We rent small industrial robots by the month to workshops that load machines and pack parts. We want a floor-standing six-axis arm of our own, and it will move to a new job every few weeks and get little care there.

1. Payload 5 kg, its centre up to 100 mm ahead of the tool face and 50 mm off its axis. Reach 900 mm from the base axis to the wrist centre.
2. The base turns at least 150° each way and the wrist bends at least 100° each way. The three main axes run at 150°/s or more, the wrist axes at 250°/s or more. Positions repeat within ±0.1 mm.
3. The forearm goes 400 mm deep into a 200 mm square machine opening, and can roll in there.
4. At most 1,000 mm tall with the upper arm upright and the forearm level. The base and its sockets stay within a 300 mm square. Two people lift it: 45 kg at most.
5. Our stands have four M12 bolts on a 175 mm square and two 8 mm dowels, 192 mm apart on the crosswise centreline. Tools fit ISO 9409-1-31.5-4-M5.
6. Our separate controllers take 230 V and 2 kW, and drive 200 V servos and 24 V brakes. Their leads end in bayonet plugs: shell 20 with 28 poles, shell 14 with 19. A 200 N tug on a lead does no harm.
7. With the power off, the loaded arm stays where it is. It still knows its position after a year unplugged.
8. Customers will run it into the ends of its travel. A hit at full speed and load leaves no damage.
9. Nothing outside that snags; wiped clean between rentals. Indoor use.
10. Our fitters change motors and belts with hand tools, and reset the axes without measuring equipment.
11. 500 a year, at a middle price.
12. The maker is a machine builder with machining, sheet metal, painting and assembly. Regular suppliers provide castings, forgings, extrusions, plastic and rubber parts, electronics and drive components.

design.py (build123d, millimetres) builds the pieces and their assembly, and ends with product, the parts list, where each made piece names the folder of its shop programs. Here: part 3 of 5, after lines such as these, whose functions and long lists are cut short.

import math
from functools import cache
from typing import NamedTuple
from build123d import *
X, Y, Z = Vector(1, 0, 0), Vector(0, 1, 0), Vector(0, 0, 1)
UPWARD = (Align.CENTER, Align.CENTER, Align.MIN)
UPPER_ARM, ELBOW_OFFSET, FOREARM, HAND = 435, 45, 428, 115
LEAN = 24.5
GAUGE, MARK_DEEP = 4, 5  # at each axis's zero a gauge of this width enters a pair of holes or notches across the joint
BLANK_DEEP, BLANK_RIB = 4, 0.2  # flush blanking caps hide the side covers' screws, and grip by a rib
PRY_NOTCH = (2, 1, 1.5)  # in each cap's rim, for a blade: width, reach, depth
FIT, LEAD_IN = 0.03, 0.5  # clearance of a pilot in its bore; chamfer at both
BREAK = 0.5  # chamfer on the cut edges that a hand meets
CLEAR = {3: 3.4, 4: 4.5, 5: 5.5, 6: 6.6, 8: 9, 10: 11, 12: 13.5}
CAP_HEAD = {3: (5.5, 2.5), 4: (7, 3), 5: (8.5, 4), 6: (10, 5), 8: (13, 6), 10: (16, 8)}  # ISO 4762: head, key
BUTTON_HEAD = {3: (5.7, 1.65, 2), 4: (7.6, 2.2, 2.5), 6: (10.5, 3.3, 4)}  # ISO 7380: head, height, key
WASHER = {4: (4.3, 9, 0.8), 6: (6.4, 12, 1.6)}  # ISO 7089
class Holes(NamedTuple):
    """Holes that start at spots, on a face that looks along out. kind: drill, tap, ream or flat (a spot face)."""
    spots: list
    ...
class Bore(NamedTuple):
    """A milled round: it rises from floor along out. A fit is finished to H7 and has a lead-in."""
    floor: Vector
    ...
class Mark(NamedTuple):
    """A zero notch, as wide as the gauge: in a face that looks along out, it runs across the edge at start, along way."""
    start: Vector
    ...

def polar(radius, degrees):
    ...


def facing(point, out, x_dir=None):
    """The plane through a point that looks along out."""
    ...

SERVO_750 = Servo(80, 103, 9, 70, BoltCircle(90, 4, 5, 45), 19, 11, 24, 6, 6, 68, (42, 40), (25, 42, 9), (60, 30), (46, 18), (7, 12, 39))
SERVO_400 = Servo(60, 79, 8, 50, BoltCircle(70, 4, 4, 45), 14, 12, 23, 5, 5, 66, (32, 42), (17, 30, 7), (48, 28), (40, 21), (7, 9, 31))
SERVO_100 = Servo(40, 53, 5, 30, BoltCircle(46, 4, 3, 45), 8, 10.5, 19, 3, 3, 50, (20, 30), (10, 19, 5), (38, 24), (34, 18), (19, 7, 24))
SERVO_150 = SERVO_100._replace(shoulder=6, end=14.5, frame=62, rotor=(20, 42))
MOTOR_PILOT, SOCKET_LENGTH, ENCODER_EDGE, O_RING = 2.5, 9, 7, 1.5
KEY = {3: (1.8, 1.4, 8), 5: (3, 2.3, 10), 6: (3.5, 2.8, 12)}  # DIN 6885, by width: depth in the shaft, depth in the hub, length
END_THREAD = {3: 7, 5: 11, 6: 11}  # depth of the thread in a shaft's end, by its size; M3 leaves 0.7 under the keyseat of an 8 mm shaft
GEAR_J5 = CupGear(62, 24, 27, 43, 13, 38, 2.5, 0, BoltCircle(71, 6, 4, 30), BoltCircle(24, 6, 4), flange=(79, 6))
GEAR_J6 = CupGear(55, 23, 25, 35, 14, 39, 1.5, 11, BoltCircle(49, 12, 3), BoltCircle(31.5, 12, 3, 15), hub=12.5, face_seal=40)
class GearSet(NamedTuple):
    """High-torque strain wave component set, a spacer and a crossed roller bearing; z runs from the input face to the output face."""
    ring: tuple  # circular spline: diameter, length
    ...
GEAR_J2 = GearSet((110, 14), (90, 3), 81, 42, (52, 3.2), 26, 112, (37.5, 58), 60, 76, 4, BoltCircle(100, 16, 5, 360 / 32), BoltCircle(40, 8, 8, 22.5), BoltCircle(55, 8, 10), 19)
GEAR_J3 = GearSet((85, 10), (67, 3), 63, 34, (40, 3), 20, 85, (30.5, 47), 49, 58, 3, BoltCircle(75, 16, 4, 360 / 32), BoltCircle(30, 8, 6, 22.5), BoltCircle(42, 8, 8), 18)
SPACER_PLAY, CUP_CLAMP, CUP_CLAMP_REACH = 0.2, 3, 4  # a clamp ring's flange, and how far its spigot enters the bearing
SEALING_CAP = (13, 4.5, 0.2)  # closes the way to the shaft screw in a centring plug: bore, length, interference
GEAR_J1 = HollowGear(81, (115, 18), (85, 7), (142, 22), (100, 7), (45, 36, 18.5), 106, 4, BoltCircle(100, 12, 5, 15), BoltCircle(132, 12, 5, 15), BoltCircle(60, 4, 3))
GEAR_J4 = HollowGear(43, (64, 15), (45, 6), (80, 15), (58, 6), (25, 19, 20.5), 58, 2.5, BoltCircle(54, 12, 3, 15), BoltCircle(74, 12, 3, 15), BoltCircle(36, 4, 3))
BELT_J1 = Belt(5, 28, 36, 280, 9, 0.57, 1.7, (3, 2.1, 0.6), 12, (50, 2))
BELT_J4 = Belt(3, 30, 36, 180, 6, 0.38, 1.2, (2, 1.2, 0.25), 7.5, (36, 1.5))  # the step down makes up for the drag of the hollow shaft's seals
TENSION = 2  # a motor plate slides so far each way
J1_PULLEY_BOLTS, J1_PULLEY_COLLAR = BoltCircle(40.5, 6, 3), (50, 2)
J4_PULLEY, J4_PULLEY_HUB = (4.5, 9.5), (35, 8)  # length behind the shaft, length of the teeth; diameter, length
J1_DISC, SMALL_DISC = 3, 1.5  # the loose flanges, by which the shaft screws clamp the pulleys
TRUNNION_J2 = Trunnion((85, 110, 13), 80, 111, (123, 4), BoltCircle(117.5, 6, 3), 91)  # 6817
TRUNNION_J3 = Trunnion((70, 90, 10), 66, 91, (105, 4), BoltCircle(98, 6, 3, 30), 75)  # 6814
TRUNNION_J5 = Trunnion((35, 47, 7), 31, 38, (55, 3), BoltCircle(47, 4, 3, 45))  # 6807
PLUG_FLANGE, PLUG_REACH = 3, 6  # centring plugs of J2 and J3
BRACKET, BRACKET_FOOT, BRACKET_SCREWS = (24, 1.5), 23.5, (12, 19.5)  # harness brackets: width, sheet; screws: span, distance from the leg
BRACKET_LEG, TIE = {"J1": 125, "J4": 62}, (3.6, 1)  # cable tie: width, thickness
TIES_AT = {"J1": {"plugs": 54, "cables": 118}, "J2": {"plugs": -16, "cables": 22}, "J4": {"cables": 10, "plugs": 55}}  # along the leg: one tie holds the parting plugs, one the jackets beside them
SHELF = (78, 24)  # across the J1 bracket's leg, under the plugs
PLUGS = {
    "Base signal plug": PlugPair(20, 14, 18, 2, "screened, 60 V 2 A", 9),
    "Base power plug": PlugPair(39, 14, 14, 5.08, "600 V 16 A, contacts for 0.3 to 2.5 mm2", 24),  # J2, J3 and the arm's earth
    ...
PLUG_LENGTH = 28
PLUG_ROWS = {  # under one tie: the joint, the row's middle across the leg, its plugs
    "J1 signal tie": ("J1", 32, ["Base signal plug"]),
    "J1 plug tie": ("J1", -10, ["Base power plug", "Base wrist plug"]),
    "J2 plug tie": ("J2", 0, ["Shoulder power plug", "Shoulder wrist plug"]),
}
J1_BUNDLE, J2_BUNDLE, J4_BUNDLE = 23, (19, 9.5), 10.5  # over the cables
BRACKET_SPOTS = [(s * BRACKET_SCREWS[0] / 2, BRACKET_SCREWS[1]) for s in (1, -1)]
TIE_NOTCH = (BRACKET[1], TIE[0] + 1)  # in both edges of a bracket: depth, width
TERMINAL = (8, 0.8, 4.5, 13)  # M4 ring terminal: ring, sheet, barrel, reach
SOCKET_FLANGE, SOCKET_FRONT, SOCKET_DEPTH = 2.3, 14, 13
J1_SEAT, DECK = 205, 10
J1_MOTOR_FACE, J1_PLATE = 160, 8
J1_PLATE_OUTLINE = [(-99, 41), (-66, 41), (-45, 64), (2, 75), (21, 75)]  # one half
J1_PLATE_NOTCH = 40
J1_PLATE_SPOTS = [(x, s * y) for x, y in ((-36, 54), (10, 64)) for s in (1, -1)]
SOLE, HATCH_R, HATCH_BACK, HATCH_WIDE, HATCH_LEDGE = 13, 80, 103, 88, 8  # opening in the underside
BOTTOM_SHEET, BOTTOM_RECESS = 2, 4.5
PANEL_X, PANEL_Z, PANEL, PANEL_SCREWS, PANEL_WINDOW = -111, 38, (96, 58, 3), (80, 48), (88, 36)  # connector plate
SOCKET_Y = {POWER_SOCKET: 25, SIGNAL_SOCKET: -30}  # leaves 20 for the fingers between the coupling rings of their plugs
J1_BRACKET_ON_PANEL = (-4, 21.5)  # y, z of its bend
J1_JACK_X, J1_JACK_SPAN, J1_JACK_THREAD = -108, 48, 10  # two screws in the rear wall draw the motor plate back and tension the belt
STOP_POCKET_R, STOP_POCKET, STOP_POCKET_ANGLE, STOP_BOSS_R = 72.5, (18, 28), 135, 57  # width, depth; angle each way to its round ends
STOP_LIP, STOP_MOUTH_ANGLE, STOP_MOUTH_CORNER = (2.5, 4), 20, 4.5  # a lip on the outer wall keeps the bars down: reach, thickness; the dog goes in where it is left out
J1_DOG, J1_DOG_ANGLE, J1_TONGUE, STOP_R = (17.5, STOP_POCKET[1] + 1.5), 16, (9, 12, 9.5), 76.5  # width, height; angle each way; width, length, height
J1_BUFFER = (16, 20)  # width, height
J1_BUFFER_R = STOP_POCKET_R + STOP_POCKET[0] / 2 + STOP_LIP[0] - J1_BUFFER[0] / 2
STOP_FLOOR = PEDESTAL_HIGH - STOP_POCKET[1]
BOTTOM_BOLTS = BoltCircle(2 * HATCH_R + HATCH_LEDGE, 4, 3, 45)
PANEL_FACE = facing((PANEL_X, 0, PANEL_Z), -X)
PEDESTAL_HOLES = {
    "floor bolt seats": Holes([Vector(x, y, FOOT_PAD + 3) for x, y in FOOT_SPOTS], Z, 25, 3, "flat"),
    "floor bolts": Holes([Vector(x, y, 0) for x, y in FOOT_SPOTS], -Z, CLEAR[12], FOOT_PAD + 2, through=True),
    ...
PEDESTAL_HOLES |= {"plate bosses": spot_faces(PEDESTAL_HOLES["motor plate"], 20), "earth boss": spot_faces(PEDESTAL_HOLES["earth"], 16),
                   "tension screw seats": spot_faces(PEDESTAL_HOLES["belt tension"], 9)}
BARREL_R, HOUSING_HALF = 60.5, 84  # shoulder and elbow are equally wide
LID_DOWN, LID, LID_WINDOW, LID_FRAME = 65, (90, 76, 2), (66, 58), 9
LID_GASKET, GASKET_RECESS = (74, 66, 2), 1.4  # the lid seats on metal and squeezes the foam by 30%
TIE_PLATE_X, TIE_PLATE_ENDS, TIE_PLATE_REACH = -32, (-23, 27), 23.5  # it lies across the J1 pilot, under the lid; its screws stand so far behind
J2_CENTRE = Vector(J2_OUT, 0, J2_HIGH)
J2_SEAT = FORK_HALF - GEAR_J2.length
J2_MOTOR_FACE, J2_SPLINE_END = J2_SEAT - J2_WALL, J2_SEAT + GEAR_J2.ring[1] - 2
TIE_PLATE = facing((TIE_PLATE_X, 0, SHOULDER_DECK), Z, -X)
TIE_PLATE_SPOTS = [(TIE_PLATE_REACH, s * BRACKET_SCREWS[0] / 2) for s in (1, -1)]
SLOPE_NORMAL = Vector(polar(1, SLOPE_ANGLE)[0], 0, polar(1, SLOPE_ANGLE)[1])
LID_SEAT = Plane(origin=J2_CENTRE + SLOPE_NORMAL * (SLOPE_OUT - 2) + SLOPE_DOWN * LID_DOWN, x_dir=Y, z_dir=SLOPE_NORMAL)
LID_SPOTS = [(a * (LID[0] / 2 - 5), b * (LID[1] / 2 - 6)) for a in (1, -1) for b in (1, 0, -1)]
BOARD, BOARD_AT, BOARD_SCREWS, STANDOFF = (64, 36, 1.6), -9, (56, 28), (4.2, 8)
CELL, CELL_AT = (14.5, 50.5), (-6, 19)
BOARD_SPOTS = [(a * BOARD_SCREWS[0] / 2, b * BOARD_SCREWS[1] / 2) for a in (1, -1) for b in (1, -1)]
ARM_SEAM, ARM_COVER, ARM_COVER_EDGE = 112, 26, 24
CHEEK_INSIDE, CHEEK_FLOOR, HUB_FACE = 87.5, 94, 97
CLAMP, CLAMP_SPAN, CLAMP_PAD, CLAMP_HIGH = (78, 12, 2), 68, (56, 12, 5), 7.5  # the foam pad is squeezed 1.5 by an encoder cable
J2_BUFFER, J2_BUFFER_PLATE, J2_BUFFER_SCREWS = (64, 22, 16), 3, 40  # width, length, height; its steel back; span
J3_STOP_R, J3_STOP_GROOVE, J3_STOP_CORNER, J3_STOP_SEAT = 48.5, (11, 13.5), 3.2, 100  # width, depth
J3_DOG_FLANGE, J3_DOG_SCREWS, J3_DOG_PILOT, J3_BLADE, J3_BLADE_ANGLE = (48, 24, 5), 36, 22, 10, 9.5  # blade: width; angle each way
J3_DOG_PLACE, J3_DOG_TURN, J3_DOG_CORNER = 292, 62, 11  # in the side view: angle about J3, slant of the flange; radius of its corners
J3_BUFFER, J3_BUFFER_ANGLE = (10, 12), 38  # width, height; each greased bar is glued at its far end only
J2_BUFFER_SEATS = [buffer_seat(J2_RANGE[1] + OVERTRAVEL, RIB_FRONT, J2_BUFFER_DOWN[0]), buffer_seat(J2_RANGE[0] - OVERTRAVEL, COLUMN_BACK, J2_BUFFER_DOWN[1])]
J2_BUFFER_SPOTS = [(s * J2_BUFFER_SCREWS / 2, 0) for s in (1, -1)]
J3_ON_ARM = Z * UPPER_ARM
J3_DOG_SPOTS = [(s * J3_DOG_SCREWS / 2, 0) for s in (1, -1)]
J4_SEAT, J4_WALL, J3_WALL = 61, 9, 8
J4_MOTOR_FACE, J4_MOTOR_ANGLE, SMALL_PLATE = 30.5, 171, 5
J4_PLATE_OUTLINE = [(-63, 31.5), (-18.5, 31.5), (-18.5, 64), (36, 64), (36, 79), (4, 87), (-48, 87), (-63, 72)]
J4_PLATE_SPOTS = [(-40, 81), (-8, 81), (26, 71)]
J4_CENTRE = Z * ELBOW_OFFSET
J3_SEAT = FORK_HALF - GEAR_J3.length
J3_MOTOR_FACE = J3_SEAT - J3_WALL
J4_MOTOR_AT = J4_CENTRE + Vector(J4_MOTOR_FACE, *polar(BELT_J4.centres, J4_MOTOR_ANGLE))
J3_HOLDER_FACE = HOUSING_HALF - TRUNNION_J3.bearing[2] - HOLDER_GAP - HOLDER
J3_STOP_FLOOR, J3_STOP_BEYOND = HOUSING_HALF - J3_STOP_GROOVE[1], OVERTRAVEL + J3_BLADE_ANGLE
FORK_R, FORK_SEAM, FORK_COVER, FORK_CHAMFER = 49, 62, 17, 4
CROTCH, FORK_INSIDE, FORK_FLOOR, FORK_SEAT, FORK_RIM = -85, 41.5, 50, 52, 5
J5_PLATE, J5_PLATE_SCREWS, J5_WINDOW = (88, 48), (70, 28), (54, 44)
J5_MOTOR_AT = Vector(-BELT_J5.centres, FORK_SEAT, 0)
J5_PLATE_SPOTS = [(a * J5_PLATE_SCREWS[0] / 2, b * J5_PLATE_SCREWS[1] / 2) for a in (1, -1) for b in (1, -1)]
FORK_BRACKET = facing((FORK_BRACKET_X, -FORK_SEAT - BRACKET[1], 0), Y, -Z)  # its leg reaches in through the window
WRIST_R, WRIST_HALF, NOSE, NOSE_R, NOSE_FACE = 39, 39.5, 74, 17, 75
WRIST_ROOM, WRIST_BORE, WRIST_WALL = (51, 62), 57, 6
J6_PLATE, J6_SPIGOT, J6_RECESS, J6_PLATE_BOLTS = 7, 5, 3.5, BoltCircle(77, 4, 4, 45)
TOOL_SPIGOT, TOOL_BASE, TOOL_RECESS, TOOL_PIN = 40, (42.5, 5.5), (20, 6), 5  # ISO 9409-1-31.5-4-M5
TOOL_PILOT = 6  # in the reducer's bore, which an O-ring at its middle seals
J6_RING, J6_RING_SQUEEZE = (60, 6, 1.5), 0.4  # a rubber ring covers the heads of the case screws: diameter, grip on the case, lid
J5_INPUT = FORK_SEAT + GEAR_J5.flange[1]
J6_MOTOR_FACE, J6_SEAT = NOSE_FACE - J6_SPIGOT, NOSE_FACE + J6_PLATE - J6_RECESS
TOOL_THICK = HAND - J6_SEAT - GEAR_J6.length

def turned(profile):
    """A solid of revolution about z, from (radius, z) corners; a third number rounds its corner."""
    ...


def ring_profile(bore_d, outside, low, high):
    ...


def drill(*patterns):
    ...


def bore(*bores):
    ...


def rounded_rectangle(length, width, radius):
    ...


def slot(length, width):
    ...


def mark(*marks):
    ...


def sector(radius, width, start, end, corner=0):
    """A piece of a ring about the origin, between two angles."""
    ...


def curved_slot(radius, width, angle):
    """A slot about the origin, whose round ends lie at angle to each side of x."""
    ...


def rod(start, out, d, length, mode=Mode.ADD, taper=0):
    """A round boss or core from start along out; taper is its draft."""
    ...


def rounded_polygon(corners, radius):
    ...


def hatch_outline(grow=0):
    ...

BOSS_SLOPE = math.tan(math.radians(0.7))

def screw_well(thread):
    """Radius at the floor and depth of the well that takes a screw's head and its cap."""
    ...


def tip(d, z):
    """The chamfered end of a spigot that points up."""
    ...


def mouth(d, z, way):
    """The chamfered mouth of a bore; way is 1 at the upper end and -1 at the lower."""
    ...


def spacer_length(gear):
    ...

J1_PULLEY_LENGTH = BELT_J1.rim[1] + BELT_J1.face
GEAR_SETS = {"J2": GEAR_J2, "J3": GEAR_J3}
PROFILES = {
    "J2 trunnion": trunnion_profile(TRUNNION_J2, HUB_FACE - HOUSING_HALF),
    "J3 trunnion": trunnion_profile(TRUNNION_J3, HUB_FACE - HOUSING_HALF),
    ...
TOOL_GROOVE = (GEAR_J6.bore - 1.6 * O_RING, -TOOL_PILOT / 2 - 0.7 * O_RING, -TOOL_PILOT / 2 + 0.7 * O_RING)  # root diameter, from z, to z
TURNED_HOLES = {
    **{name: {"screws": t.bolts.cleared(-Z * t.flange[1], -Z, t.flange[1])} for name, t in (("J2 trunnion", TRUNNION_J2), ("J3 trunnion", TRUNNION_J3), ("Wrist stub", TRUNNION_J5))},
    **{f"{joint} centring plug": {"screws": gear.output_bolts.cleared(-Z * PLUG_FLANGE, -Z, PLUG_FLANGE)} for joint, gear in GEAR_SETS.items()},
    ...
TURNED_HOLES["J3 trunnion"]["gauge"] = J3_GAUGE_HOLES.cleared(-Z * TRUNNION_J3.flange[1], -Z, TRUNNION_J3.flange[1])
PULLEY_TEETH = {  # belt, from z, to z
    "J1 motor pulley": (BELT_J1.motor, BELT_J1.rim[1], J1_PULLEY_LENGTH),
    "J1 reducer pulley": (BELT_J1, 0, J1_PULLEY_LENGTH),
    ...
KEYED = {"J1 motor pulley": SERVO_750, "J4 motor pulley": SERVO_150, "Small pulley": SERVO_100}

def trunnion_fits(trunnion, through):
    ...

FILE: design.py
TURNED_FITS = {  # diameter as drawn, a height on it, ISO 286 band; a js size is drawn with its clearance or interference
    "Tool flange": [(TOOL_SPIGOT, TOOL_THICK - 2, "h8"), (TOOL_RECESS[0], TOOL_THICK - 2, "H7"), (GEAR_J6.bore - FIT, -1, "js6"), (TOOL_GROOVE[0], -TOOL_PILOT / 2, "js9")],
    "J2 trunnion": trunnion_fits(TRUNNION_J2, HUB_FACE - HOUSING_HALF),
    "J3 trunnion": trunnion_fits(TRUNNION_J3, HUB_FACE - HOUSING_HALF),
    "Wrist stub": trunnion_fits(TRUNNION_J5, FORK_SEAT - WRIST_HALF),
    **{f"{joint} centring plug": [(gear.bore - FIT, PLUG_REACH, "js6"), (SEALING_CAP[0], 0, "H8")] for joint, gear in GEAR_SETS.items()},
    **{f"{joint} flexspline clamp": [(gear.bore - FIT, gear.boss[1], "js6")] for joint, gear in GEAR_SETS.items()},
    **{f"{joint} gear spacer": [(gear.d - SPACER_PLAY, spacer_length(gear) / 2, "js9"), (gear.d - 1.6 * O_RING, spacer_length(gear) - 1, "js9")] for joint, gear in GEAR_SETS.items()},
    **{name: [(servo.shaft, 4, "H7")] for name, servo in KEYED.items()},
    "J1 reducer pulley": [(GEAR_J1.shaft[0], J1_PULLEY_LENGTH + 1, "H7")],
    "J4 reducer pulley": [(GEAR_J4.shaft[0], J4_PULLEY[1], "H7")],
}


def keyway(servo, low, high):
    with Locations((0, 0, low)):
        Box(servo.shaft / 2 + KEY[servo.key][1], servo.key, high - low, align=(Align.MIN, Align.CENTER, Align.MIN), mode=Mode.SUBTRACT)


def teeth(belt):
    """The HTD teeth: round gaps between rounded tips."""
    width, depth, tip_radius = belt.groove
    with BuildSketch() as sketch:
        Circle(belt.tip)
        with PolarLocations(belt.tip - depth + width / 2, belt.teeth):
            Circle(width / 2, mode=Mode.SUBTRACT)
        fillet(sketch.vertices().filter_by(lambda v: Vector(v).length > belt.tip - 0.01), tip_radius)
    return sketch.sketch


def tooth_gaps(belt):
    with BuildSketch() as sketch:
        Circle(belt.tip + 1)
        add(teeth(belt), mode=Mode.SUBTRACT)
    return sketch.sketch


def lathe_piece(name):
    with BuildPart() as part:
        add(turned(PROFILES[name]))
        drill(*TURNED_HOLES.get(name, {}).values())
        if name in PULLEY_TEETH:
            belt, low, high = PULLEY_TEETH[name]
            extrude(Plane.XY.offset(low) * tooth_gaps(belt), high - low, mode=Mode.SUBTRACT)
        if name in KEYED:
            keyway(KEYED[name], 0, PULLEY_TEETH[name][2])
    return part.part


def make_j2_trunnion():
    return lathe_piece("J2 trunnion")


def make_j3_trunnion():
    return lathe_piece("J3 trunnion")


def make_wrist_stub():
    return lathe_piece("Wrist stub")


def make_j2_liner():
    return lathe_piece("J2 liner")


def make_j3_liner():
    return lathe_piece("J3 liner")


def make_wrist_liner():
    return lathe_piece("Wrist liner")


def make_j2_centring_plug():
    return lathe_piece("J2 centring plug")


def make_j3_centring_plug():
    return lathe_piece("J3 centring plug")


def make_j2_flexspline_clamp():
    return lathe_piece("J2 flexspline clamp")


def make_j3_flexspline_clamp():
    return lathe_piece("J3 flexspline clamp")


def make_j2_gear_spacer():
    return lathe_piece("J2 gear spacer")


def make_j3_gear_spacer():
    return lathe_piece("J3 gear spacer")


def make_j1_cable_tube():
    return lathe_piece("J1 cable tube")


def make_j4_cable_tube():
    return lathe_piece("J4 cable tube")


def make_j1_motor_pulley():
    return lathe_piece("J1 motor pulley")


def make_j1_reducer_pulley():
    return lathe_piece("J1 reducer pulley")


def make_j4_motor_pulley():
    return lathe_piece("J4 motor pulley")


def make_small_pulley():
    return lathe_piece("Small pulley")


def make_j4_reducer_pulley():
    return lathe_piece("J4 reducer pulley")


def make_tool_flange():
    """Tool side to ISO 9409-1-31.5-4-M5."""
    root, low, high = TOOL_GROOVE
    with BuildPart() as part:
        add(lathe_piece("Tool flange"))
        ring(root, GEAR_J6.bore, low, high, Mode.SUBTRACT)
    return part.part


def make_j6_screw_ring():
    """Stretched over the reducer's case, whose face is z = 0; its lid rests on the heads of the case screws."""
    (outside, skirt, lid), heads_high = J6_RING, GEAR_J6.case_bolts.thread
    grip, room, lip = GEAR_J6.d / 2 - J6_RING_SQUEEZE, GEAR_J6.d / 2 + 0.5, TOOL_BASE[0] / 2 + 0.5
    return turned([(grip, -skirt), (room, -skirt), (outside / 2, -skirt / 2), (outside / 2, heads_high + lid, lid), (lip, heads_high + lid), (lip, heads_high),
                   (room, heads_high), (room, -LEAD_IN), (grip, -LEAD_IN)])


# ================================================================ stop dogs
J1_DOG_TOE = STOP_POCKET[1] - STOP_LIP[1] - 0.5  # height; it runs under the lip, so that the dog covers the whole end of a bar


def j1_dog_body(toe=0):
    return Pos(-STOP_POCKET_R, 0) * sector(STOP_POCKET_R + toe / 2, J1_DOG[0] + toe, -J1_DOG_ANGLE, J1_DOG_ANGLE, 1.5)


def j1_dog_tongue():
    width, length, _ = J1_TONGUE
    return Pos(STOP_R - STOP_POCKET_R, 0, J1_DOG[1]) * Rot(0, 0, 90) * slot(length - width, width)


def make_j1_stop_dog():
    with BuildPart() as part:
        extrude(j1_dog_body(), J1_DOG[1], dir=Z)
        extrude(j1_dog_body(STOP_LIP[0]), J1_DOG_TOE, dir=Z)
        extrude(j1_dog_tongue(), J1_TONGUE[2])
    return part.part


J3_DOG_STEP, J3_DOG_REACH = J3_STOP_SEAT - CHEEK_INSIDE, J3_STOP_SEAT - J3_STOP_FLOOR - 0.5
J3_DOG_HOLES = Holes([Vector(p) for p in J3_DOG_SPOTS], Z, CLEAR[6], J3_DOG_FLANGE[2], through=True)


def j3_dog_blade():
    middle = J3_DOG_PLACE - J3_DOG_TURN
    return Pos(*polar(-J3_STOP_R, middle), J3_DOG_STEP) * sector(J3_STOP_R, J3_BLADE, middle - J3_BLADE_ANGLE, middle + J3_BLADE_ANGLE, 1)

def make_j3_stop_dog():
    """Its flange lies under z = 0 and along x; the blade is curved about the J3 axis."""
    with BuildPart() as part:
        extrude(rounded_rectangle(*J3_DOG_FLANGE[:2], J3_DOG_CORNER), -J3_DOG_FLANGE[2])
        add(turned([(0, 0), ((J3_DOG_PILOT - FIT) / 2, 0), *tip(J3_DOG_PILOT - FIT, J3_DOG_STEP), (0, J3_DOG_STEP)]))
        extrude(j3_dog_blade(), J3_DOG_REACH - J3_DOG_STEP, dir=Z)
        drill(J3_DOG_HOLES)
    return part.part


# ================================================================ plates
MOTOR_PLATES = {  # servo, its place on the plate, thickness
    "J1 motor plate": (SERVO_750, Vector(-BELT_J1.centres, 0), J1_PLATE),
    "J4 motor plate": (SERVO_150, Vector(J4_MOTOR_AT.Y, J4_MOTOR_AT.Z), SMALL_PLATE),
    "J5 motor plate": (SERVO_100, Vector(), SMALL_PLATE),
}


def motor_plate_outline(name):
    """The plate with its tensioning slots, before the motor's holes."""
    with BuildSketch() as sketch:
        if name == "J1 motor plate":
            Polygon(*[(x, -y) for x, y in J1_PLATE_OUTLINE], *J1_PLATE_OUTLINE[::-1], align=None)
            with Locations((20, 0)):
                SlotCenterToCenter(40, J1_PLATE_NOTCH, mode=Mode.SUBTRACT)
            fillet(sketch.vertices().filter_by(lambda v: abs(v.X) > 1), 5)
            spots, thread = J1_PLATE_SPOTS, 6
        elif name == "J4 motor plate":
            add(rounded_polygon(J4_PLATE_OUTLINE, 4))
            spots, thread = J4_PLATE_SPOTS, 4
        else:
            RectangleRounded(*J5_PLATE, 5)
            spots, thread = J5_PLATE_SPOTS, 4
        with Locations(*spots):
            SlotCenterToCenter(2 * TENSION, CLEAR[thread], mode=Mode.SUBTRACT)
    return sketch.sketch


J4_BRACKET_ON_PLATE = Plane(origin=(0, ELBOW_OFFSET + J4_BUNDLE / 2), x_dir=-X, z_dir=-Z)  # on the motor's side
J1_JACK_TAPS = Holes([Vector(J1_PLATE_OUTLINE[0][0], spot.Y, J1_PLATE / 2) for spot in PEDESTAL_HOLES["belt tension"].spots], -X, 4, J1_JACK_THREAD, "tap")


def motor_seat(name):
    """The pilot, and the threads for the motor and a harness bracket."""
    servo, at, thick = MOTOR_PLATES[name]
    threads = {"motor screws": servo.bolts.tapped(at, -Z, thick, True)}
    if name == "J4 motor plate":
        threads["bracket screws"] = Holes([J4_BRACKET_ON_PLATE.from_local_coords(p) for p in BRACKET_SPOTS], -Z, 3, thick, "tap", True)
    return Bore(at + Z * thick, -Z, servo.pilot, thick, True), threads


def motor_plate(name):
    pilot, threads = motor_seat(name)
    with BuildPart() as part:
        extrude(motor_plate_outline(name), MOTOR_PLATES[name][2])
        bore(pilot)
        drill(*threads.values())
    return part.part


def make_j1_motor_plate():
    with BuildPart() as part:
        add(motor_plate("J1 motor plate"))
        drill(J1_JACK_TAPS)
    return part.part


def make_j4_motor_plate():
    return motor_plate("J4 motor plate")


def make_j5_motor_plate():
    return motor_plate("J5 motor plate")


J6_PLATE_BORES = {
    "reducer": Bore(Z * (J6_PLATE - J6_RECESS), Z, GEAR_J6.d, J6_RECESS, True),
    "motor pilot": Bore(Z * (J6_PLATE - J6_RECESS), -Z, SERVO_100.pilot, J6_PLATE - J6_RECESS + J6_SPIGOT, True),
}
J6_PLATE_HOLES = {
    "corner screws": J6_PLATE_BOLTS.cleared(Z * J6_PLATE, Z, J6_PLATE),
    "counterbores": Holes(J6_PLATE_BOLTS.spots(Z * J6_PLATE, Z), Z, 7.5, 4.2, "flat"),
    "reducer": GEAR_J6.case_bolts.tapped(Z * (J6_PLATE - J6_RECESS), Z, J6_SEAT - J6_MOTOR_FACE, True),
    "motor": SERVO_100.bolts.tapped(Z * (J6_PLATE - J6_RECESS), Z, J6_SEAT - J6_MOTOR_FACE, True),
}
J6_MARK = Mark(Y * (NOSE / 2 - GAUGE / 2) + Z * J6_PLATE, Y, Z, depth=J6_RECESS)  # in line with the tool flange's pin hole


def make_j6_plate():
    with BuildPart() as part:
        extrude(rounded_rectangle(NOSE + 1, NOSE + 1, NOSE_R), J6_PLATE)
        chamfer(part.edges().filter_by(Plane.XY), BREAK)
        add(facing(Vector(), -Z) * turned([(0, 0), ((WRIST_BORE - FIT) / 2, 0), *tip(WRIST_BORE - FIT, J6_SPIGOT), (0, J6_SPIGOT)]))
        bore(*J6_PLATE_BORES.values())
        drill(*J6_PLATE_HOLES.values())
        mark(J6_MARK)
    return part.part


def pierced(outline, thickness, *holes):
    """A flat blank with round holes, each group given as (diameter, places)."""
    with BuildPart() as part:
        with BuildSketch():
            add(outline)
            for d, spots in holes:
                with Locations(*spots):
                    Circle(d / 2, mode=Mode.SUBTRACT)
        extrude(amount=thickness)
    return part.part


def make_bottom_plate():
    return pierced(hatch_outline(HATCH_LEDGE - 0.5), BOTTOM_SHEET, (CLEAR[3], BOTTOM_BOLTS.spots(Vector(), Z)))


SOCKET_SPOTS = {socket: X * y for socket, y in SOCKET_Y.items()}
J1_BRACKET = facing((PANEL_X, *J1_BRACKET_ON_PANEL), X)  # on the connector plate, between the sockets
PANEL_TAPS = Holes([p for socket, at in SOCKET_SPOTS.items() for p in socket.bolts.spots(at + Z * PANEL[2], Z)], Z, 3, PANEL[2], "tap", True)
PANEL_BRACKET_TAPS = PANEL_TAPS._replace(spots=[PANEL_FACE.to_local_coords(J1_BRACKET.from_local_coords(p)) + Z * PANEL[2] for p in BRACKET_SPOTS])


def connector_plate_blank():
    screws = [PANEL_FACE.to_local_coords(p) for p in PEDESTAL_HOLES["panel"].spots]
    return pierced(rounded_rectangle(*PANEL[:2], 5), PANEL[2], (CLEAR[4], screws), *((socket.body + 0.5, [at]) for socket, at in SOCKET_SPOTS.items()))


def make_connector_plate():
    with BuildPart() as part:
        add(connector_plate_blank())
        drill(PANEL_TAPS, PANEL_BRACKET_TAPS)
    return part.part


STANDOFF_SPOTS = [(x, y + BOARD_AT) for x, y in BOARD_SPOTS]


def make_shoulder_lid():
    return pierced(rounded_rectangle(*LID[:2], 5), LID[2], (CLEAR[3], LID_SPOTS), (STANDOFF[0], STANDOFF_SPOTS))


def make_lid_gasket():
    with BuildSketch() as frame:
        RectangleRounded(*LID_GASKET[:2], 9.5)
        RectangleRounded(*LID_WINDOW, 5.5, mode=Mode.SUBTRACT)
    return pierced(frame.sketch, LID_GASKET[2])


def tied_half(joint=None, middle=0):
    """Half of the sheet that a tie goes round."""
    return (SHELF if joint == "J1" else BRACKET)[0] / 2 - TIE_NOTCH[0] - abs(middle)


def bracket_leg(joint, start, end):
    """The strip on which plugs and cables lie, along y; notches keep the cable ties."""
    with BuildSketch() as sketch:
        with Locations((0, start)):
            Rectangle(BRACKET[0], end - start, align=(Align.CENTER, Align.MIN))
        for held, y in TIES_AT[joint].items():
            width = BRACKET[0]
            if (joint, held) == ("J1", "plugs"):
                width = SHELF[0]
                with Locations((0, y + PLUG_LENGTH / 8)):
                    RectangleRounded(*SHELF, 2)
                high, low = (middle - math.copysign(tied_half(joint, middle), middle) for row, middle, _ in PLUG_ROWS.values() if row == joint)
                with Locations((low, y)):
                    Rectangle(high - low, TIE_NOTCH[1], align=(Align.MIN, Align.CENTER), mode=Mode.SUBTRACT)
            with Locations((width / 2, y), (-width / 2, y)):
                Rectangle(2 * TIE_NOTCH[0], TIE_NOTCH[1], mode=Mode.SUBTRACT)
    return sketch.sketch


def harness_bracket(joint):
    """An angle whose foot lies on z = 0."""
    width, sheet = BRACKET
    with BuildPart() as part:
        with BuildSketch(Plane.YZ) as side:
            Polygon((0, 0), (BRACKET_FOOT, 0), (BRACKET_FOOT, sheet), (sheet, sheet), (sheet, 3 * sheet), (0, 3 * sheet), align=None)
            for corner, radius in (((0, 0), 2 * sheet), ((sheet, sheet), sheet)):
                fillet(side.vertices().sort_by_distance(corner)[0], radius)
        extrude(amount=width / 2, both=True)
        extrude(facing(Vector(), Y, -X) * bracket_leg(joint, 3 * sheet, BRACKET_LEG[joint]), sheet, dir=Y)
        drill(Holes([Vector(x, y, sheet) for x, y in BRACKET_SPOTS], Z, CLEAR[3], sheet, through=True))
    return part.part


def make_j1_harness_bracket():
    return harness_bracket("J1")


def make_j4_harness_bracket():
    return harness_bracket("J4")


def make_j2_tie_plate():
    with BuildSketch() as blank:
        add(bracket_leg("J2", *TIE_PLATE_ENDS))
        RectangleRounded(TIE_PLATE_REACH + 5, BRACKET_SCREWS[0] + 10, 3, align=(Align.MIN, Align.CENTER))
    return pierced(blank.sketch, BRACKET[1], (CLEAR[3], TIE_PLATE_SPOTS))


def make_cable_clamp():
    return pierced(rounded_rectangle(*CLAMP[:2], 3), CLAMP[2], (CLEAR[4], [(s * CLAMP_SPAN / 2, 0) for s in (1, -1)]))


def make_clamp_pad():
    return pierced(rounded_rectangle(*CLAMP_PAD[:2], 2), CLAMP_PAD[2])


def pulley_flange(belt, servo, thickness):
    with BuildSketch() as disc:
        Circle(belt.rim[0] / 2)
    return pierced(disc.sketch, thickness, (servo.end_screw + 0.2, [(0, 0)]))


def make_j1_pulley_flange():
    return pulley_flange(BELT_J1, SERVO_750, J1_DISC)


def make_small_pulley_flange():
    return pulley_flange(BELT_J4, SERVO_100, SMALL_DISC)


def make_battery_board():
    return pierced(rounded_rectangle(*BOARD[:2], 2), BOARD[2], (3.2, BOARD_SPOTS))


# ================================================================ bought: servo motors (flange on z = 0, shaft up, sockets toward +x)
# Windings, magnets, brake and encoder are plain rings, and a plug is one block with its socket
PLAY = 0.05  # between the fixed and the turning parts of a bought unit


def ring(bore_d, outside, low, high, mode=Mode.ADD):
    add(turned(ring_profile(bore_d, outside, low, high)), mode=mode)


def stack(servo):
    """Where the stator pack begins and ends."""
    return -servo.frame + servo.bearing[2] + 2, -servo.bearing[2] - 2


def make_motor_frame(servo):
    with BuildPart() as part:
        with BuildSketch():
            Rectangle(servo.side, servo.side)
            Circle(servo.across / 2, mode=Mode.INTERSECT)
        extrude(amount=-servo.frame)
        add(turned([(0, 0), ((servo.pilot - FIT) / 2, 0), *tip(servo.pilot - FIT, MOTOR_PILOT), (0, MOTOR_PILOT)]))
        with BuildSketch(Plane.XY.offset(-servo.flange)):  # room for the screw heads
            with PolarLocations(servo.bolts.pcd / 2 + 5, 4, 45):
                SlotCenterToCenter(10, CAP_HEAD[servo.bolts.thread][0] + 1)
        extrude(amount=-servo.frame, mode=Mode.SUBTRACT)
        drill(servo.bolts.cleared(Vector(), Z, servo.flange))
        ring(0, servo.side - 6, *stack(servo), Mode.SUBTRACT)
        ring(0, servo.bearing[1], 1 - servo.frame, -1, Mode.SUBTRACT)
        ring(0, servo.bearing[0] + 1, -servo.frame, MOTOR_PILOT, Mode.SUBTRACT)
    return part.part


def make_motor_stator(servo):
    return turned(ring_profile(servo.rotor[0] + 1, servo.side - 6, *stack(servo)))


def make_motor_bearing(servo):
    return turned(ring_profile(servo.bearing[0], servo.bearing[1], 0, servo.bearing[2]))


def make_key(servo, longer=0):
    """Lies in its seat, with a round end toward the shaft's shoulder on z = 0."""
    depth, _, length = KEY[servo.key]
    with BuildPart() as part:
        with BuildSketch(facing((servo.shaft / 2 - depth, 0, (servo.end - servo.shoulder - length + servo.key) / 2), X, Z)):
            Circle(servo.key / 2)
            Rectangle(length - servo.key / 2 + longer, servo.key, align=(Align.MIN, Align.CENTER))
        extrude(amount=servo.key)
    return part.part


def keyed_shaft(servo):
    """The shaft's end, from its shoulder on z = 0; the keyseat runs out at the tip."""
    length = servo.end - servo.shoulder
    with BuildPart() as part:
        add(turned([(0, 0), ((servo.shaft - FIT) / 2, 0), *tip(servo.shaft - FIT, length), (0, length)]))
        add(make_key(servo, length), mode=Mode.SUBTRACT)
    return part.part


def make_motor_rotor(servo):
    middle, brake_end = -servo.frame / 2, -servo.frame - servo.brake[1]
    with BuildPart() as part:
        ring(0, servo.bearing[0] - PLAY, -servo.frame, servo.shoulder)
        ring(0, servo.bearing[0] + 3, 1 + servo.bearing[2] - servo.frame + PLAY, -1 - servo.bearing[2] - PLAY)
        ring(0, servo.rotor[0], middle - servo.rotor[1] / 2, middle + servo.rotor[1] / 2)  # magnets
        ring(0, servo.shaft * 0.6, brake_end - 8, -servo.frame)
        ring(0, servo.brake[0] - 8, -servo.frame - 6, -servo.frame - 3)  # brake disc
        ring(0, servo.encoder[0] - 12, brake_end - 8, brake_end - 7)  # code disc
        add(Pos(0, 0, servo.shoulder) * keyed_shaft(servo))
        ring(0, servo.end_screw, servo.end - END_THREAD[servo.end_screw], servo.end, Mode.SUBTRACT)
    return part.part


def motor_socket(servo, side):
    """The middle of a socket's outer face: side 1 for phases, brake and earth, -1 for the encoder."""
    place, width, out = servo.socket
    return Vector(out, side * (width + 1) / 2, -servo.frame - place)


def make_motor_brake(servo):
    d, length = servo.brake
    with BuildPart() as part:
        ring(0, d, -servo.frame - length, -servo.frame)
        with Locations(*[motor_socket(servo, side) for side in (1, -1)]):
            Box(servo.socket[2] - d / 2 + 3, servo.socket[1], SOCKET_LENGTH, align=(Align.MAX, Align.CENTER, Align.CENTER))
        ring(0, servo.shaft * 0.6 + 2, -servo.frame - length, -servo.frame, Mode.SUBTRACT)
        ring(0, d - 7, -servo.frame - 6.3, -servo.frame, Mode.SUBTRACT)
    return part.part


def make_motor_encoder(servo):
    (d, length), top = servo.encoder, -servo.frame - servo.brake[1]
    with BuildPart() as part:
        add(turned([(0, top - length), (d / 2, top - length, ENCODER_EDGE), (d / 2, top), (0, top)]))
        add(turned([(0, top - length + 2), (d / 2 - 2, top - length + 2, ENCODER_EDGE - 2), (d / 2 - 2, top), (0, top)]), mode=Mode.SUBTRACT)
        ring(0, d - 3, top - 11, top - 9.4)  # its board
    return part.part


# ================================================================ bought: strain wave gears
# Teeth, input bearings and the Oldham couplings of J2 and J3 aren't drawn, the wave generator is round and the rollers are one ring
def diamond(r, z, half):
    return turned([(r - half, z), (r, z - half), (r + half, z), (r, z + half)])


def cup_race(gear):
    return gear.output / 2 + 0.5, (gear.cup + gear.case - 2) / 2 + 0.5


def o_ring_groove(d, z):
    ring(d - 1.6 * O_RING, d + 1, z - 0.7 * O_RING, z + 0.7 * O_RING, Mode.SUBTRACT)


def make_o_ring(d):
    """Lies in the groove of a pilot of diameter d."""
    with BuildPart() as part:
        Torus(d / 2 - 0.3 * O_RING, O_RING / 2)
    return part.part


def make_face_o_ring(gear):
    with BuildPart() as part:
        with Locations((0, 0, 0.3 * O_RING)):
            Torus(gear.face_seal / 2, O_RING / 2)
    return part.part


def make_cup_case(gear):
    """Circular spline and the bearing's outer ring."""
    r = (gear.d - FIT) / 2
    with BuildPart() as part:
        add(turned([(0, 0), (r - 0.3, 0), (r, 0.3), *tip(2 * r, gear.case), (0, gear.case)]))
        ring(0, gear.spline + 2 * PLAY, 0, gear.cup + 0.5, Mode.SUBTRACT)
        ring(0, gear.output + 2, gear.cup - 2, gear.case, Mode.SUBTRACT)
        ring(0, gear.output + 4, gear.case - 2, gear.case, Mode.SUBTRACT)
        add(diamond(*cup_race(gear), gear.roller), mode=Mode.SUBTRACT)
        if gear.flange:
            ring(gear.spline + 2, gear.flange[0], 0, gear.flange[1])
            ring(SERVO_100.bearing[0], gear.spline + 8, -4, 0)  # end shield with the input bearing
        drill(gear.case_bolts.cleared(Vector(), -Z, gear.flange[1] if gear.flange else gear.case))
        if gear.face_seal:
            ring(gear.face_seal - 1.4 * O_RING, gear.face_seal + 1.4 * O_RING, 0, 0.8 * O_RING, Mode.SUBTRACT)
    return part.part


def output_depth(gear):
    return gear.length - gear.cup - 2


def make_cup_output(gear):
    """Flexspline cup with the output flange, which is the bearing's inner ring."""
    with BuildPart() as part:
        ring(gear.spline - 1.6, gear.spline, 1, gear.cup)
        ring(gear.bore, gear.spline, gear.cup - 0.8, gear.cup)
        add(turned([(gear.bore / 2, gear.cup), ((gear.output - FIT) / 2, gear.cup), *tip(gear.output - FIT, gear.length), *mouth(gear.bore, gear.length, 1)]))
        add(diamond(*cup_race(gear), gear.roller + PLAY), mode=Mode.SUBTRACT)
        for spot in gear.output_bolts.spots(Z * gear.length, Z):
            rod(spot, -Z, gear.output_bolts.thread, output_depth(gear), Mode.SUBTRACT)
    return part.part


def make_cup_rollers(gear):
    return diamond(*cup_race(gear), gear.roller)


def make_cup_seal(gear):
    return turned(ring_profile(gear.output, gear.output + 4, gear.case - 2, gear.case))


def make_circular_spline(gear):
    (d, length), inside = gear.ring, gear.spline + 2 * PLAY
    with BuildPart() as part:
        add(turned([(inside / 2, 0), ((d - FIT) / 2 - LEAD_IN, 0), ((d - FIT) / 2, LEAD_IN), *tip(d - FIT, length), (inside / 2, length)]))
        ring(inside, gear.pilot[0], length, length + gear.pilot[1])
        drill(gear.case_bolts.cleared(Vector(), -Z, length))
    return part.part


def make_flexspline(gear):
    boss, thick = gear.boss
    with BuildPart() as part:
        ring(gear.spline - 1.6, gear.spline, 1, gear.cup - thick + 0.8)
        ring(gear.bore, gear.spline, gear.cup - thick, gear.cup - thick + 0.8)
        ring(gear.bore, boss, gear.cup - thick, gear.cup)
        drill(gear.cup_bolts.cleared(Z * gear.cup, Z, thick))
    return part.part


def make_output_bearing_outer_ring(gear):
    bolts = gear.case_bolts
    with BuildPart() as part:
        add(turned([(0, gear.outer[0]), ((gear.d - FIT) / 2, gear.outer[0]), *tip(gear.d - FIT, gear.case), (0, gear.case)]))
        ring(0, gear.spline + 3, 0, gear.cup + 0.5, Mode.SUBTRACT)
        ring(0, gear.output + 2, 0, gear.case, Mode.SUBTRACT)
        ring(0, gear.output + 4, gear.case - 2, gear.case, Mode.SUBTRACT)
        add(diamond(*cup_race(gear), gear.roller), mode=Mode.SUBTRACT)
        drill(bolts.cleared(Z * gear.case, Z, gear.case), Holes(bolts.spots(Z * gear.case, Z), Z, CAP_HEAD[bolts.thread][0] + 0.5, gear.case - gear.screw_seat, "flat"))
    return part.part


def bearing_threads(gear):
    """In an output bearing's inner ring: for the link, and for the flexspline."""
    return gear.output_bolts.tapped(Z * gear.length, Z, output_depth(gear), True), gear.cup_bolts.tapped(Z * gear.cup, -Z, output_depth(gear) - 2, True)


def make_output_bearing_inner_ring(gear):
    with BuildPart() as part:
        add(turned([*mouth(gear.bore, gear.cup, -1), ((gear.output - FIT) / 2, gear.cup), *tip(gear.output - FIT, gear.length), *mouth(gear.bore, gear.length, 1)]))
        add(diamond(*cup_race(gear), gear.roller + PLAY), mode=Mode.SUBTRACT)
        drill(*bearing_threads(gear))
    return part.part


def make_wave_generator(gear, servo, wall):
    """Slides onto the motor's keyed shaft; a screw holds its web on the shaft's end."""
    low, end = servo.shoulder - wall + 0.5, servo.end - wall
    cam = (1, gear.ring[1] - 1) if isinstance(gear, GearSet) else (low, low + gear.cup * 0.45)
    with BuildPart() as part:
        ring(0, gear.spline - 1.6 - 2 * PLAY, *cam)
        ring(0, servo.shaft + 4 * KEY[servo.key][1] + 2, low, gear.hub)
        ring(0, servo.bearing[0] + 2, 0, low, Mode.SUBTRACT)
        ring(0, servo.shaft, low, end, Mode.SUBTRACT)
        keyway(servo, low, end)
        ring(0, CLEAR[servo.end_screw], end, gear.hub, Mode.SUBTRACT)
    return part.part


J5_SHOULDER = FORK_SEAT + SERVO_100.shoulder - J5_INPUT
J5_SHAFT_END = J5_SHOULDER + SERVO_100.end - SERVO_100.shoulder


def make_j5_wave_generator():
    """With an input shaft like the small motor's."""
    with BuildPart() as part:
        ring(0, GEAR_J5.spline - 1.6 - 2 * PLAY, 2, 9)
        ring(0, SERVO_100.bearing[0] + 4, PLAY, 2)
        ring(0, SERVO_100.bearing[0] - PLAY, -J5_SHOULDER, 2)
        add(facing(-Z * J5_SHOULDER, -Z) * keyed_shaft(SERVO_100))
        ring(0, SERVO_100.end_screw, -J5_SHAFT_END, END_THREAD[SERVO_100.end_screw] - J5_SHAFT_END, Mode.SUBTRACT)
    return part.part


def hollow_sizes(gear):
    """Height of the output face, and the middle of the race."""
    top = gear.ring[1] + gear.flange[1]
    return top, (gear.race / 2, (gear.ring[1] + top - 5) / 2)


def make_hollow_spline(gear):
    """Circular spline with its pilot and the bearing's inner ring."""
    top, race = hollow_sizes(gear)
    with BuildPart() as part:
        ring(gear.spline + 2 * PLAY, gear.ring[0], 0, gear.ring[1] - 0.5)
        ring(gear.spline + 2 * PLAY, gear.race - 1, 0, top - 5)
        add(turned([(gear.shaft[0] / 2, -gear.pilot[1]), (gear.pilot[0] / 2 - LEAD_IN, -gear.pilot[1]), ((gear.pilot[0] - FIT) / 2, LEAD_IN - gear.pilot[1]), ((gear.pilot[0] - FIT) / 2, 1), (gear.shaft[0] / 2, 1)]))
        o_ring_groove(gear.pilot[0], -gear.pilot[1] / 2)
        add(diamond(*race, gear.roller), mode=Mode.SUBTRACT)
        for spot in gear.ring_bolts.spots(Vector(), Z):
            rod(spot, Z, gear.ring_bolts.thread, 12, Mode.SUBTRACT)
    return part.part


def make_hollow_output(gear):
    """Flexspline hat, the bearing's outer ring and the output flange."""
    top, race = hollow_sizes(gear)
    with BuildPart() as part:
        ring(gear.race + 1, gear.flange[0], gear.ring[1], top)
        ring(gear.shaft[0], gear.flange[0], top - 4, top)
        ring(gear.spline - 1.6, gear.spline, 2, top)
        add(turned([(gear.shaft[0] / 2, top), ((gear.boss[0] - FIT) / 2, top), *tip(gear.boss[0] - FIT, top + gear.boss[1]), (gear.shaft[0] / 2, top + gear.boss[1])]))
        add(diamond(*race, gear.roller + PLAY), mode=Mode.SUBTRACT)
        ring(gear.race, gear.race + 4, gear.ring[1], gear.ring[1] + 2, Mode.SUBTRACT)
        drill(gear.flange_bolts.cleared(Z * top, Z, gear.flange[1]))
        for spot in gear.tube_bolts.spots(Z * (top + gear.boss[1]), Z):
            rod(spot, -Z, gear.tube_bolts.thread, 7, Mode.SUBTRACT)
    return part.part


def make_hollow_rollers(gear):
    return diamond(*hollow_sizes(gear)[1], gear.roller)


def make_hollow_seal(gear):
    return turned(ring_profile(gear.race - 1 + PLAY, gear.race + 4, gear.ring[1], gear.ring[1] + 2))


def make_hollow_wave_generator(gear):
    outside, inside, reach = gear.shaft
    with BuildPart() as part:
        ring(inside, outside - FIT, -reach, hollow_sizes(gear)[0] + gear.boss[1] - 1)
        ring(inside, outside + 6, 1 + PLAY, 4)
        ring(inside, gear.spline - 1.6 - 2 * PLAY, 3, gear.ring[1] - 3)
        if gear is GEAR_J1:
            for spot in J1_PULLEY_BOLTS.spots(-Z * reach, Z):
                rod(spot, Z, 3, 8, Mode.SUBTRACT)
    return part.part


# ================================================================ bought: small parts
def hex_socket(key, top, depth):
    with BuildSketch() as sketch:
        RegularPolygon(key / 2, 6, major_radius=False)
    extrude(Plane.XY.offset(top) * sketch.sketch, -depth, mode=Mode.SUBTRACT)


def shank(d, length):
    end = min(0.12 * d, 0.6)
    return [(0, -length), (d / 2 - end, -length), (d / 2, end - length), (d / 2, 0)]


@cache
def make_screw(standard, d, length):
    with BuildPart() as part:
        if standard == "ISO4762":
            head, key = CAP_HEAD[d]
            add(turned([*shank(d, length), (head / 2, 0), (head / 2, 0.9 * d), (0.45 * head, d), (0, d)]))
            hex_socket(key, d, 0.55 * d)
        elif standard == "ISO7380":
            head, high, key = BUTTON_HEAD[d]
            add(turned([*shank(d, length), (head / 2, 0), (head / 2, 0.15 * high), (0.45 * head, 0.42 * high), (0.34 * head, 0.78 * high), (0.22 * head, high), (0, high)]))
            hex_socket(key, high, 0.6 * high)
        else:
            add(turned([*shank(d, length), (0, 0)]))
            hex_socket(d / 2, 0, 0.5 * d)
    return part.part


def make_blanking_cap(thread):
    """Its face lies on z = 0; the rib on its slit skirt is drawn into the wall of a screw's well."""
    well, deep = screw_well(thread)
    r = well + (deep - BLANK_DEEP + 1) * BOSS_SLOPE
    rib = [(r, 1.3 - BLANK_DEEP), (r + BLANK_RIB, 1 - BLANK_DEEP), (r - BLANK_RIB, -BLANK_DEEP)]
    with BuildPart() as part:
        add(turned([(0, 0), (r, 0), *rib, (r - 0.7, -BLANK_DEEP), (r - 0.7, -0.8), (0, -0.8)]))
        with Locations((0, 0, -BLANK_DEEP)), PolarLocations(r, 4):
            Box(2, 0.5, BLANK_DEEP - 0.8, align=UPWARD, mode=Mode.SUBTRACT)
        with PolarLocations(r, 1, 45):
            Box(2 * PRY_NOTCH[1], PRY_NOTCH[0], 2 * PRY_NOTCH[2], mode=Mode.SUBTRACT)
    return part.part


def make_sealing_cap():
    d, length, tight = SEALING_CAP
    return turned([(0, 0), ((d + tight) / 2, 0), *tip(d + tight, length), (d / 2 - 1.5, length), (d / 2 - 1.5, 1.5), (0, 1.5)])


def make_pad_plug():
    """Its head lies on z = 0; the rib on its shank grips in an M6 thread."""
    return turned([(0, -7), (2.3, -7), (2.3, -5), (3.1, -4.5), (2.3, -4), (2.3, 0), (5, 0), (5, 0.4), (4, 1), (0, 1)])


LABEL, LABEL_Z = (70, 30, 0.5), 30  # on the pedestal's front, between the floor bolts


def make_folding_label():
    return pierced(rounded_rectangle(*LABEL[:2], 3), LABEL[2])


def make_washer(d):
    return turned(ring_profile(*WASHER[d][:2], 0, WASHER[d][2]))


def race_diameter(bearing):
    return bearing[0] + round(0.32 * (bearing[1] - bearing[0]), 1)


def ball_track(bearing, play=0, mode=Mode.ADD):
    with Locations((0, 0, bearing[2] / 2)):
        Torus((bearing[0] + bearing[1]) / 4, 0.15 * (bearing[1] - bearing[0]) + play, mode=mode)


def make_inner_ring(bearing):
    with BuildPart() as part:
        ring(bearing[0], race_diameter(bearing), 0, bearing[2])
        ball_track(bearing, PLAY, Mode.SUBTRACT)
    return part.part


def make_outer_ring(bearing):
    """With the balls and seals."""
    with BuildPart() as part:
        ring(race_diameter(bearing) + 2 * PLAY, bearing[1], 0, bearing[2])
        ball_track(bearing)
    return part.part


def round_pulleys(belt, grow):
    """The outline over both pulleys, the motor's at the origin."""
    small, large = belt.motor.tip + grow, belt.tip + grow
    x, y = polar(1, 90 + math.degrees(math.asin((large - small) / belt.centres)))
    with BuildSketch() as sketch:
        with BuildLine():
            rear = ThreePointArc((small * x, small * y), (-small, 0), (small * x, -small * y))
            front = ThreePointArc((belt.centres + large * x, large * y), (belt.centres + large, 0), (belt.centres + large * x, -large * y))
            for place in (0, 1):
                Line(rear @ place, front @ place)
        make_face()
    return sketch.sketch


def make_belt(belt):
    """Runs from the origin toward +x."""
    # Only the belt's back is drawn; its teeth lie in the pulleys' gaps
    with BuildPart() as part:
        with BuildSketch():
            add(round_pulleys(belt, belt.back))
            add(round_pulleys(belt, 0.02), mode=Mode.SUBTRACT)
        extrude(amount=belt.width / 2, both=True)
    return part.part


def make_j1_buffer():
    """As it lies under the lip, from the dog to the pocket's round end; z = 0 is at half its height."""
    with BuildPart() as part:
        with BuildSketch():
            add(curved_slot(J1_BUFFER_R, J1_BUFFER[0] - 2 * PLAY, STOP_POCKET_ANGLE))
            add(sector(J1_BUFFER_R, 2 * J1_BUFFER[0], J1_DOG_ANGLE, 180), mode=Mode.INTERSECT)
        extrude(amount=J1_BUFFER[1] / 2, both=True)
    return part.part


def make_j3_buffer():
    """As it lies in its groove, from angle 0 on."""
    with BuildPart() as part:
        extrude(sector(J3_STOP_R, J3_BUFFER[0], 0, J3_BUFFER_ANGLE, J3_STOP_CORNER), J3_BUFFER[1], dir=Z)
    return part.part


def make_j2_buffer_plate():
    return pierced(rounded_rectangle(*J2_BUFFER[:2], 2), J2_BUFFER_PLATE, (CLEAR[4], J2_BUFFER_SPOTS))


def make_j2_buffer():
    """The urethane, with wells for the screws' heads."""
    return pierced(rounded_rectangle(*J2_BUFFER[:2], 2), J2_BUFFER[2] - J2_BUFFER_PLATE, (BUTTON_HEAD[4][0] + 1, J2_BUFFER_SPOTS))


def make_socket(socket):
    """Its flange lies on z = 0."""
    with BuildPart() as part:
        extrude(rounded_rectangle(socket.flange, socket.flange, 3), SOCKET_FLANGE)
        ring(0, socket.body, -SOCKET_DEPTH, 0)
        ring(socket.front - 4, socket.front, 0, SOCKET_FRONT)
        with Locations((0, socket.front / 2 - 2, 0)):  # key
            Box(2, 1.6, SOCKET_FRONT - 1, align=UPWARD)
        for way in (Vector(*polar(1, angle)) for angle in (90, 210, 330)):  # bayonet studs
            with Locations(Plane(origin=way * socket.front / 2 + Z * (SOCKET_FRONT - 3), z_dir=way)):
                Cylinder(1, 2.4)
        for radius, count in socket.contacts:
            with PolarLocations(radius, count):
                Cylinder(0.7, SOCKET_FRONT - 4, align=UPWARD)
        drill(socket.bolts.cleared(Z * SOCKET_FLANGE, Z, SOCKET_FLANGE))
    return part.part


def make_ring_terminal():
    """Its ring lies on z = 0, its barrel toward -x."""
    d, sheet, barrel, reach = TERMINAL
    with BuildPart() as part:
        with BuildSketch():
            Circle(d / 2)
            Rectangle(reach, barrel - 1, align=(Align.MAX, Align.CENTER))
            Circle(WASHER[4][0] / 2, mode=Mode.SUBTRACT)
        extrude(amount=sheet)
        rod(Vector(-reach, 0, barrel / 2 + 0.1), X, barrel, reach / 2)
    return part.part


def make_plug_pair(name):
    """A mated pair along z, its middle at the origin: a tie holds the half under z = 0, the latch frees the other."""
    width, thick = PLUGS[name][:2]
    with BuildPart() as part:
        Box(width, thick, PLUG_LENGTH / 2, align=(Align.CENTER, Align.CENTER, Align.MAX))
        Box(width - 2, thick - 1, PLUG_LENGTH / 2, align=UPWARD)
        with Locations((0, 0, 1)):  # latches
            Box(width - 0.4, thick / 2, PLUG_LENGTH / 2 - 4, align=UPWARD)
    return part.part


def make_cable_tie(width, thick, radius=0, half=tied_half()):
    """Round a bracket's leg, and what lies against it on the side of -y."""
    side = [(width / 2, -thick), (max(width / 2, half), 0), (half, BRACKET[1])]
    with BuildSketch() as held:
        Polygon(*side, *[(-x, y) for x, y in side[::-1]], align=None)
        if radius:
            fillet(held.vertices().group_by(Axis.Y)[0], radius)
    with BuildPart() as part:
        with BuildSketch():
            add(held.sketch)
            offset(amount=TIE[1])
            with Locations((0, BRACKET[1])):  # head
                Rectangle(5, 4.5, align=(Align.CENTER, Align.MIN))
            add(held.sketch, mode=Mode.SUBTRACT)
        extrude(amount=TIE[0] / 2, both=True)
    return part.part


def make_plug_tie(tie):
    joint, middle, row = PLUG_ROWS[tie]
    return make_cable_tie(sum(PLUGS[name].width for name in row), PLUGS[row[0]].thick, half=tied_half(joint, middle))


def make_standoff():
    return turned(ring_profile(3, STANDOFF[0], 0, STANDOFF[1]))


def make_cell():
    return turned(ring_profile(0, CELL[0], -CELL[1] / 2, CELL[1] / 2))


CLIP_WALL, CLIP_GRIP = 1.2, 0.2


def clip_height(d):
    return d / 2 + CLIP_WALL + 0.3


def make_clip(d, length):
    """Its foot lies on z = 0, what it holds along x."""
    with BuildPart() as part:
        with BuildSketch(Plane.YZ):
            Rectangle(d, CLIP_WALL, align=(Align.CENTER, Align.MIN))
            with Locations((0, clip_height(d))):
                Circle(d / 2 + CLIP_WALL)
                Circle(d / 2 - CLIP_GRIP, mode=Mode.SUBTRACT)
                Rectangle(0.8 * d, d, align=(Align.CENTER, Align.MIN), mode=Mode.SUBTRACT)
        extrude(amount=length / 2, both=True)
    return part.part


# ================================================================ where everything sits
FLOOR = Location()
ARM = Pos(J2_CENTRE) * Rot(0, -LEAN, 0)

J3_CENTRE = (ARM * Pos(J3_ON_ARM)).position
WRIST_CENTRE = J3_CENTRE + J4_CENTRE + X * FOREARM
ELBOW, WRIST = Pos(J3_CENTRE), Pos(WRIST_CENTRE)


def at(frame, point, out, x_dir=None):
    return frame * facing(point, out, x_dir).location


MOTORS = {  # servo, flange
    "J1": (SERVO_750, at(FLOOR, (-BELT_J1.centres, 0, J1_MOTOR_FACE), Z)),
    "J2": (SERVO_750, at(FLOOR, J2_CENTRE + Y * J2_MOTOR_FACE, Y, -X)),
    "J3": (SERVO_400, at(ELBOW, Y * J3_MOTOR_FACE, Y, -X)),
    "J4": (SERVO_150, at(ELBOW, J4_MOTOR_AT, X, -Z)),
    "J5": (SERVO_100, at(WRIST, J5_MOTOR_AT, Y, -X)),
    "J6": (SERVO_100, at(WRIST, X * J6_MOTOR_FACE, X, -Y)),
}
J1_GEAR, J4_GEAR = at(FLOOR, Z * J1_SEAT, Z), at(ELBOW, J4_CENTRE + X * J4_SEAT, X)
J2_GEAR, J2_GEAR_OUTPUT = at(FLOOR, J2_CENTRE + Y * J2_SEAT, Y, -X), at(ARM, Y * J2_SEAT, Y)
J3_GEAR, J3_GEAR_OUTPUT = at(ELBOW, Y * J3_SEAT, Y, -X), at(ARM, J3_ON_ARM + Y * J3_SEAT, Y)
J2_CUP_CLAMP_AT, J3_CUP_CLAMP_AT = J2_GEAR_OUTPUT * Pos(0, 0, GEAR_J2.cup - GEAR_J2.boss[1]), J3_GEAR_OUTPUT * Pos(0, 0, GEAR_J3.cup - GEAR_J3.boss[1])
J5_GEAR, J6_GEAR = at(WRIST, Y * J5_INPUT, -Y), at(WRIST, X * J6_SEAT, X, -Y)
J1_PULLEY_AT = J1_GEAR * Pos(0, 0, -GEAR_J1.shaft[2] - J1_PULLEY_LENGTH)
J4_PULLEY_AT = J4_GEAR * Pos(0, 0, -GEAR_J4.shaft[2] - J4_PULLEY[0])
J1_TUBE_AT = J1_GEAR * facing(Z * (hollow_sizes(GEAR_J1)[0] + GEAR_J1.boss[1]), -Z).location
J4_TUBE_AT = J4_GEAR * facing(Z * (hollow_sizes(GEAR_J4)[0] + GEAR_J4.boss[1]), -Z).location
J2_TRUNNION_AT, J3_TRUNNION_AT, STUB_AT = at(ARM, -Y * HUB_FACE, Y), at(ARM, J3_ON_ARM - Y * HUB_FACE, Y), at(WRIST, -Y * FORK_SEAT, Y)
J2_PLUG_AT, J3_PLUG_AT = at(ARM, Y * HUB_FACE, -Y), at(ARM, J3_ON_ARM + Y * HUB_FACE, -Y)
J2_BEARING_AT, J3_BEARING_AT, J5_BEARING_AT = at(ARM, -Y * HOUSING_HALF, Y), at(ELBOW, -Y * HOUSING_HALF, Y), at(WRIST, -Y * WRIST_HALF, Y)
J6_PLATE_AT, TOOL_AT = at(WRIST, X * NOSE_FACE, X), at(WRIST, X * (HAND - TOOL_THICK), X, Z)
NEAR_ARM_COVER_AT, FAR_ARM_COVER_AT = at(ARM, -Y * ARM_SEAM, -Y), at(ARM, Y * ARM_SEAM, Y, -X)
FORK_COVERS_AT = [at(WRIST, out * FORK_SEAM, out) for out in (-Y, Y)]
LID_AT = at(FLOOR, LID_SEAT.offset(LID[2]).origin, -SLOPE_NORMAL, Y)
BOARD_PLACE = LID_AT * Pos(0, BOARD_AT, STANDOFF[1])
CELL_PLACE = LID_AT * Pos(*CELL_AT, LID[2] + clip_height(CELL[0])) * Rot(0, 90, 0)
SOCKETS_AT = {socket: PANEL_FACE.location * Pos(spot + Z * PANEL[2]) for socket, spot in SOCKET_SPOTS.items()}
J1_PLATE_AT, J4_PLATE_AT = Pos(0, 0, J1_MOTOR_FACE), at(ELBOW, X * J4_MOTOR_FACE, X)
J1_BRACKET_AT, J4_BRACKETS_AT = J1_BRACKET.location, [J4_PLATE_AT * J4_BRACKET_ON_PLATE.location, WRIST * FORK_BRACKET.location]
ON_J1_BRACKET = J1_BRACKET_AT * Pos(0, BRACKET[1]) * Rot(0, 0, 180)  # here plugs and cables lie on the inner side of the leg
ON_TIE_PLATE = at(FLOOR, TIE_PLATE.origin + Z * BRACKET[1], -Y, -X)
PLUG_TIES_AT = {tie: (ON_J1_BRACKET if joint == "J1" else ON_TIE_PLATE) * Pos(middle, 0, TIES_AT[joint]["plugs"]) for tie, (joint, middle, _) in PLUG_ROWS.items()}
PLUGS_AT = {}
for tie, (_, _, row) in PLUG_ROWS.items():
    edge = sum(PLUGS[name].width for name in row) / 2
    for name in row:
        PLUGS_AT[name] = PLUG_TIES_AT[tie] * Pos(edge - PLUGS[name].width / 2, -PLUGS[name].thick / 2, PLUG_LENGTH / 4)
        edge -= PLUGS[name].width
FOREARM_PLUGS = (PLUGS["Forearm power plug"].width, PLUGS["Forearm power plug"].thick + PLUGS["Forearm signal plug"].thick)  # one on the other
for name, side in (("Forearm power plug", -1), ("Forearm signal plug", 1)):
    PLUGS_AT[name] = J4_BRACKETS_AT[0] * Pos(0, side * (PLUGS[name].thick - FOREARM_PLUGS[1]) / 2 - FOREARM_PLUGS[1] / 2, TIES_AT["J4"]["plugs"] - PLUG_LENGTH / 4) * Rot(0, 180, 0)
J2_TIE_AT = ON_TIE_PLATE * Pos(0, 0, TIES_AT["J2"]["cables"])
J1_TIE_AT = ON_J1_BRACKET * Pos(0, 0, TIES_AT["J1"]["cables"])
J4_TIES_AT = [place * Pos(0, 0, z) for place, z in zip(J4_BRACKETS_AT, TIES_AT["J4"].values())]
HOLDERS_AT = {"J3": at(ELBOW, -Y * J3_HOLDER_FACE, -Y), "J5": at(WRIST, -Y * WRIST_ROOM[0] / 2, -Y)}
J1_BUFFERS_AT = [at(FLOOR, Z * (STOP_FLOOR + J1_BUFFER[1] / 2), up) for up in (Z, -Z)]
J2_BUFFERS_AT = [ARM * seat.location for seat in J2_BUFFER_SEATS]
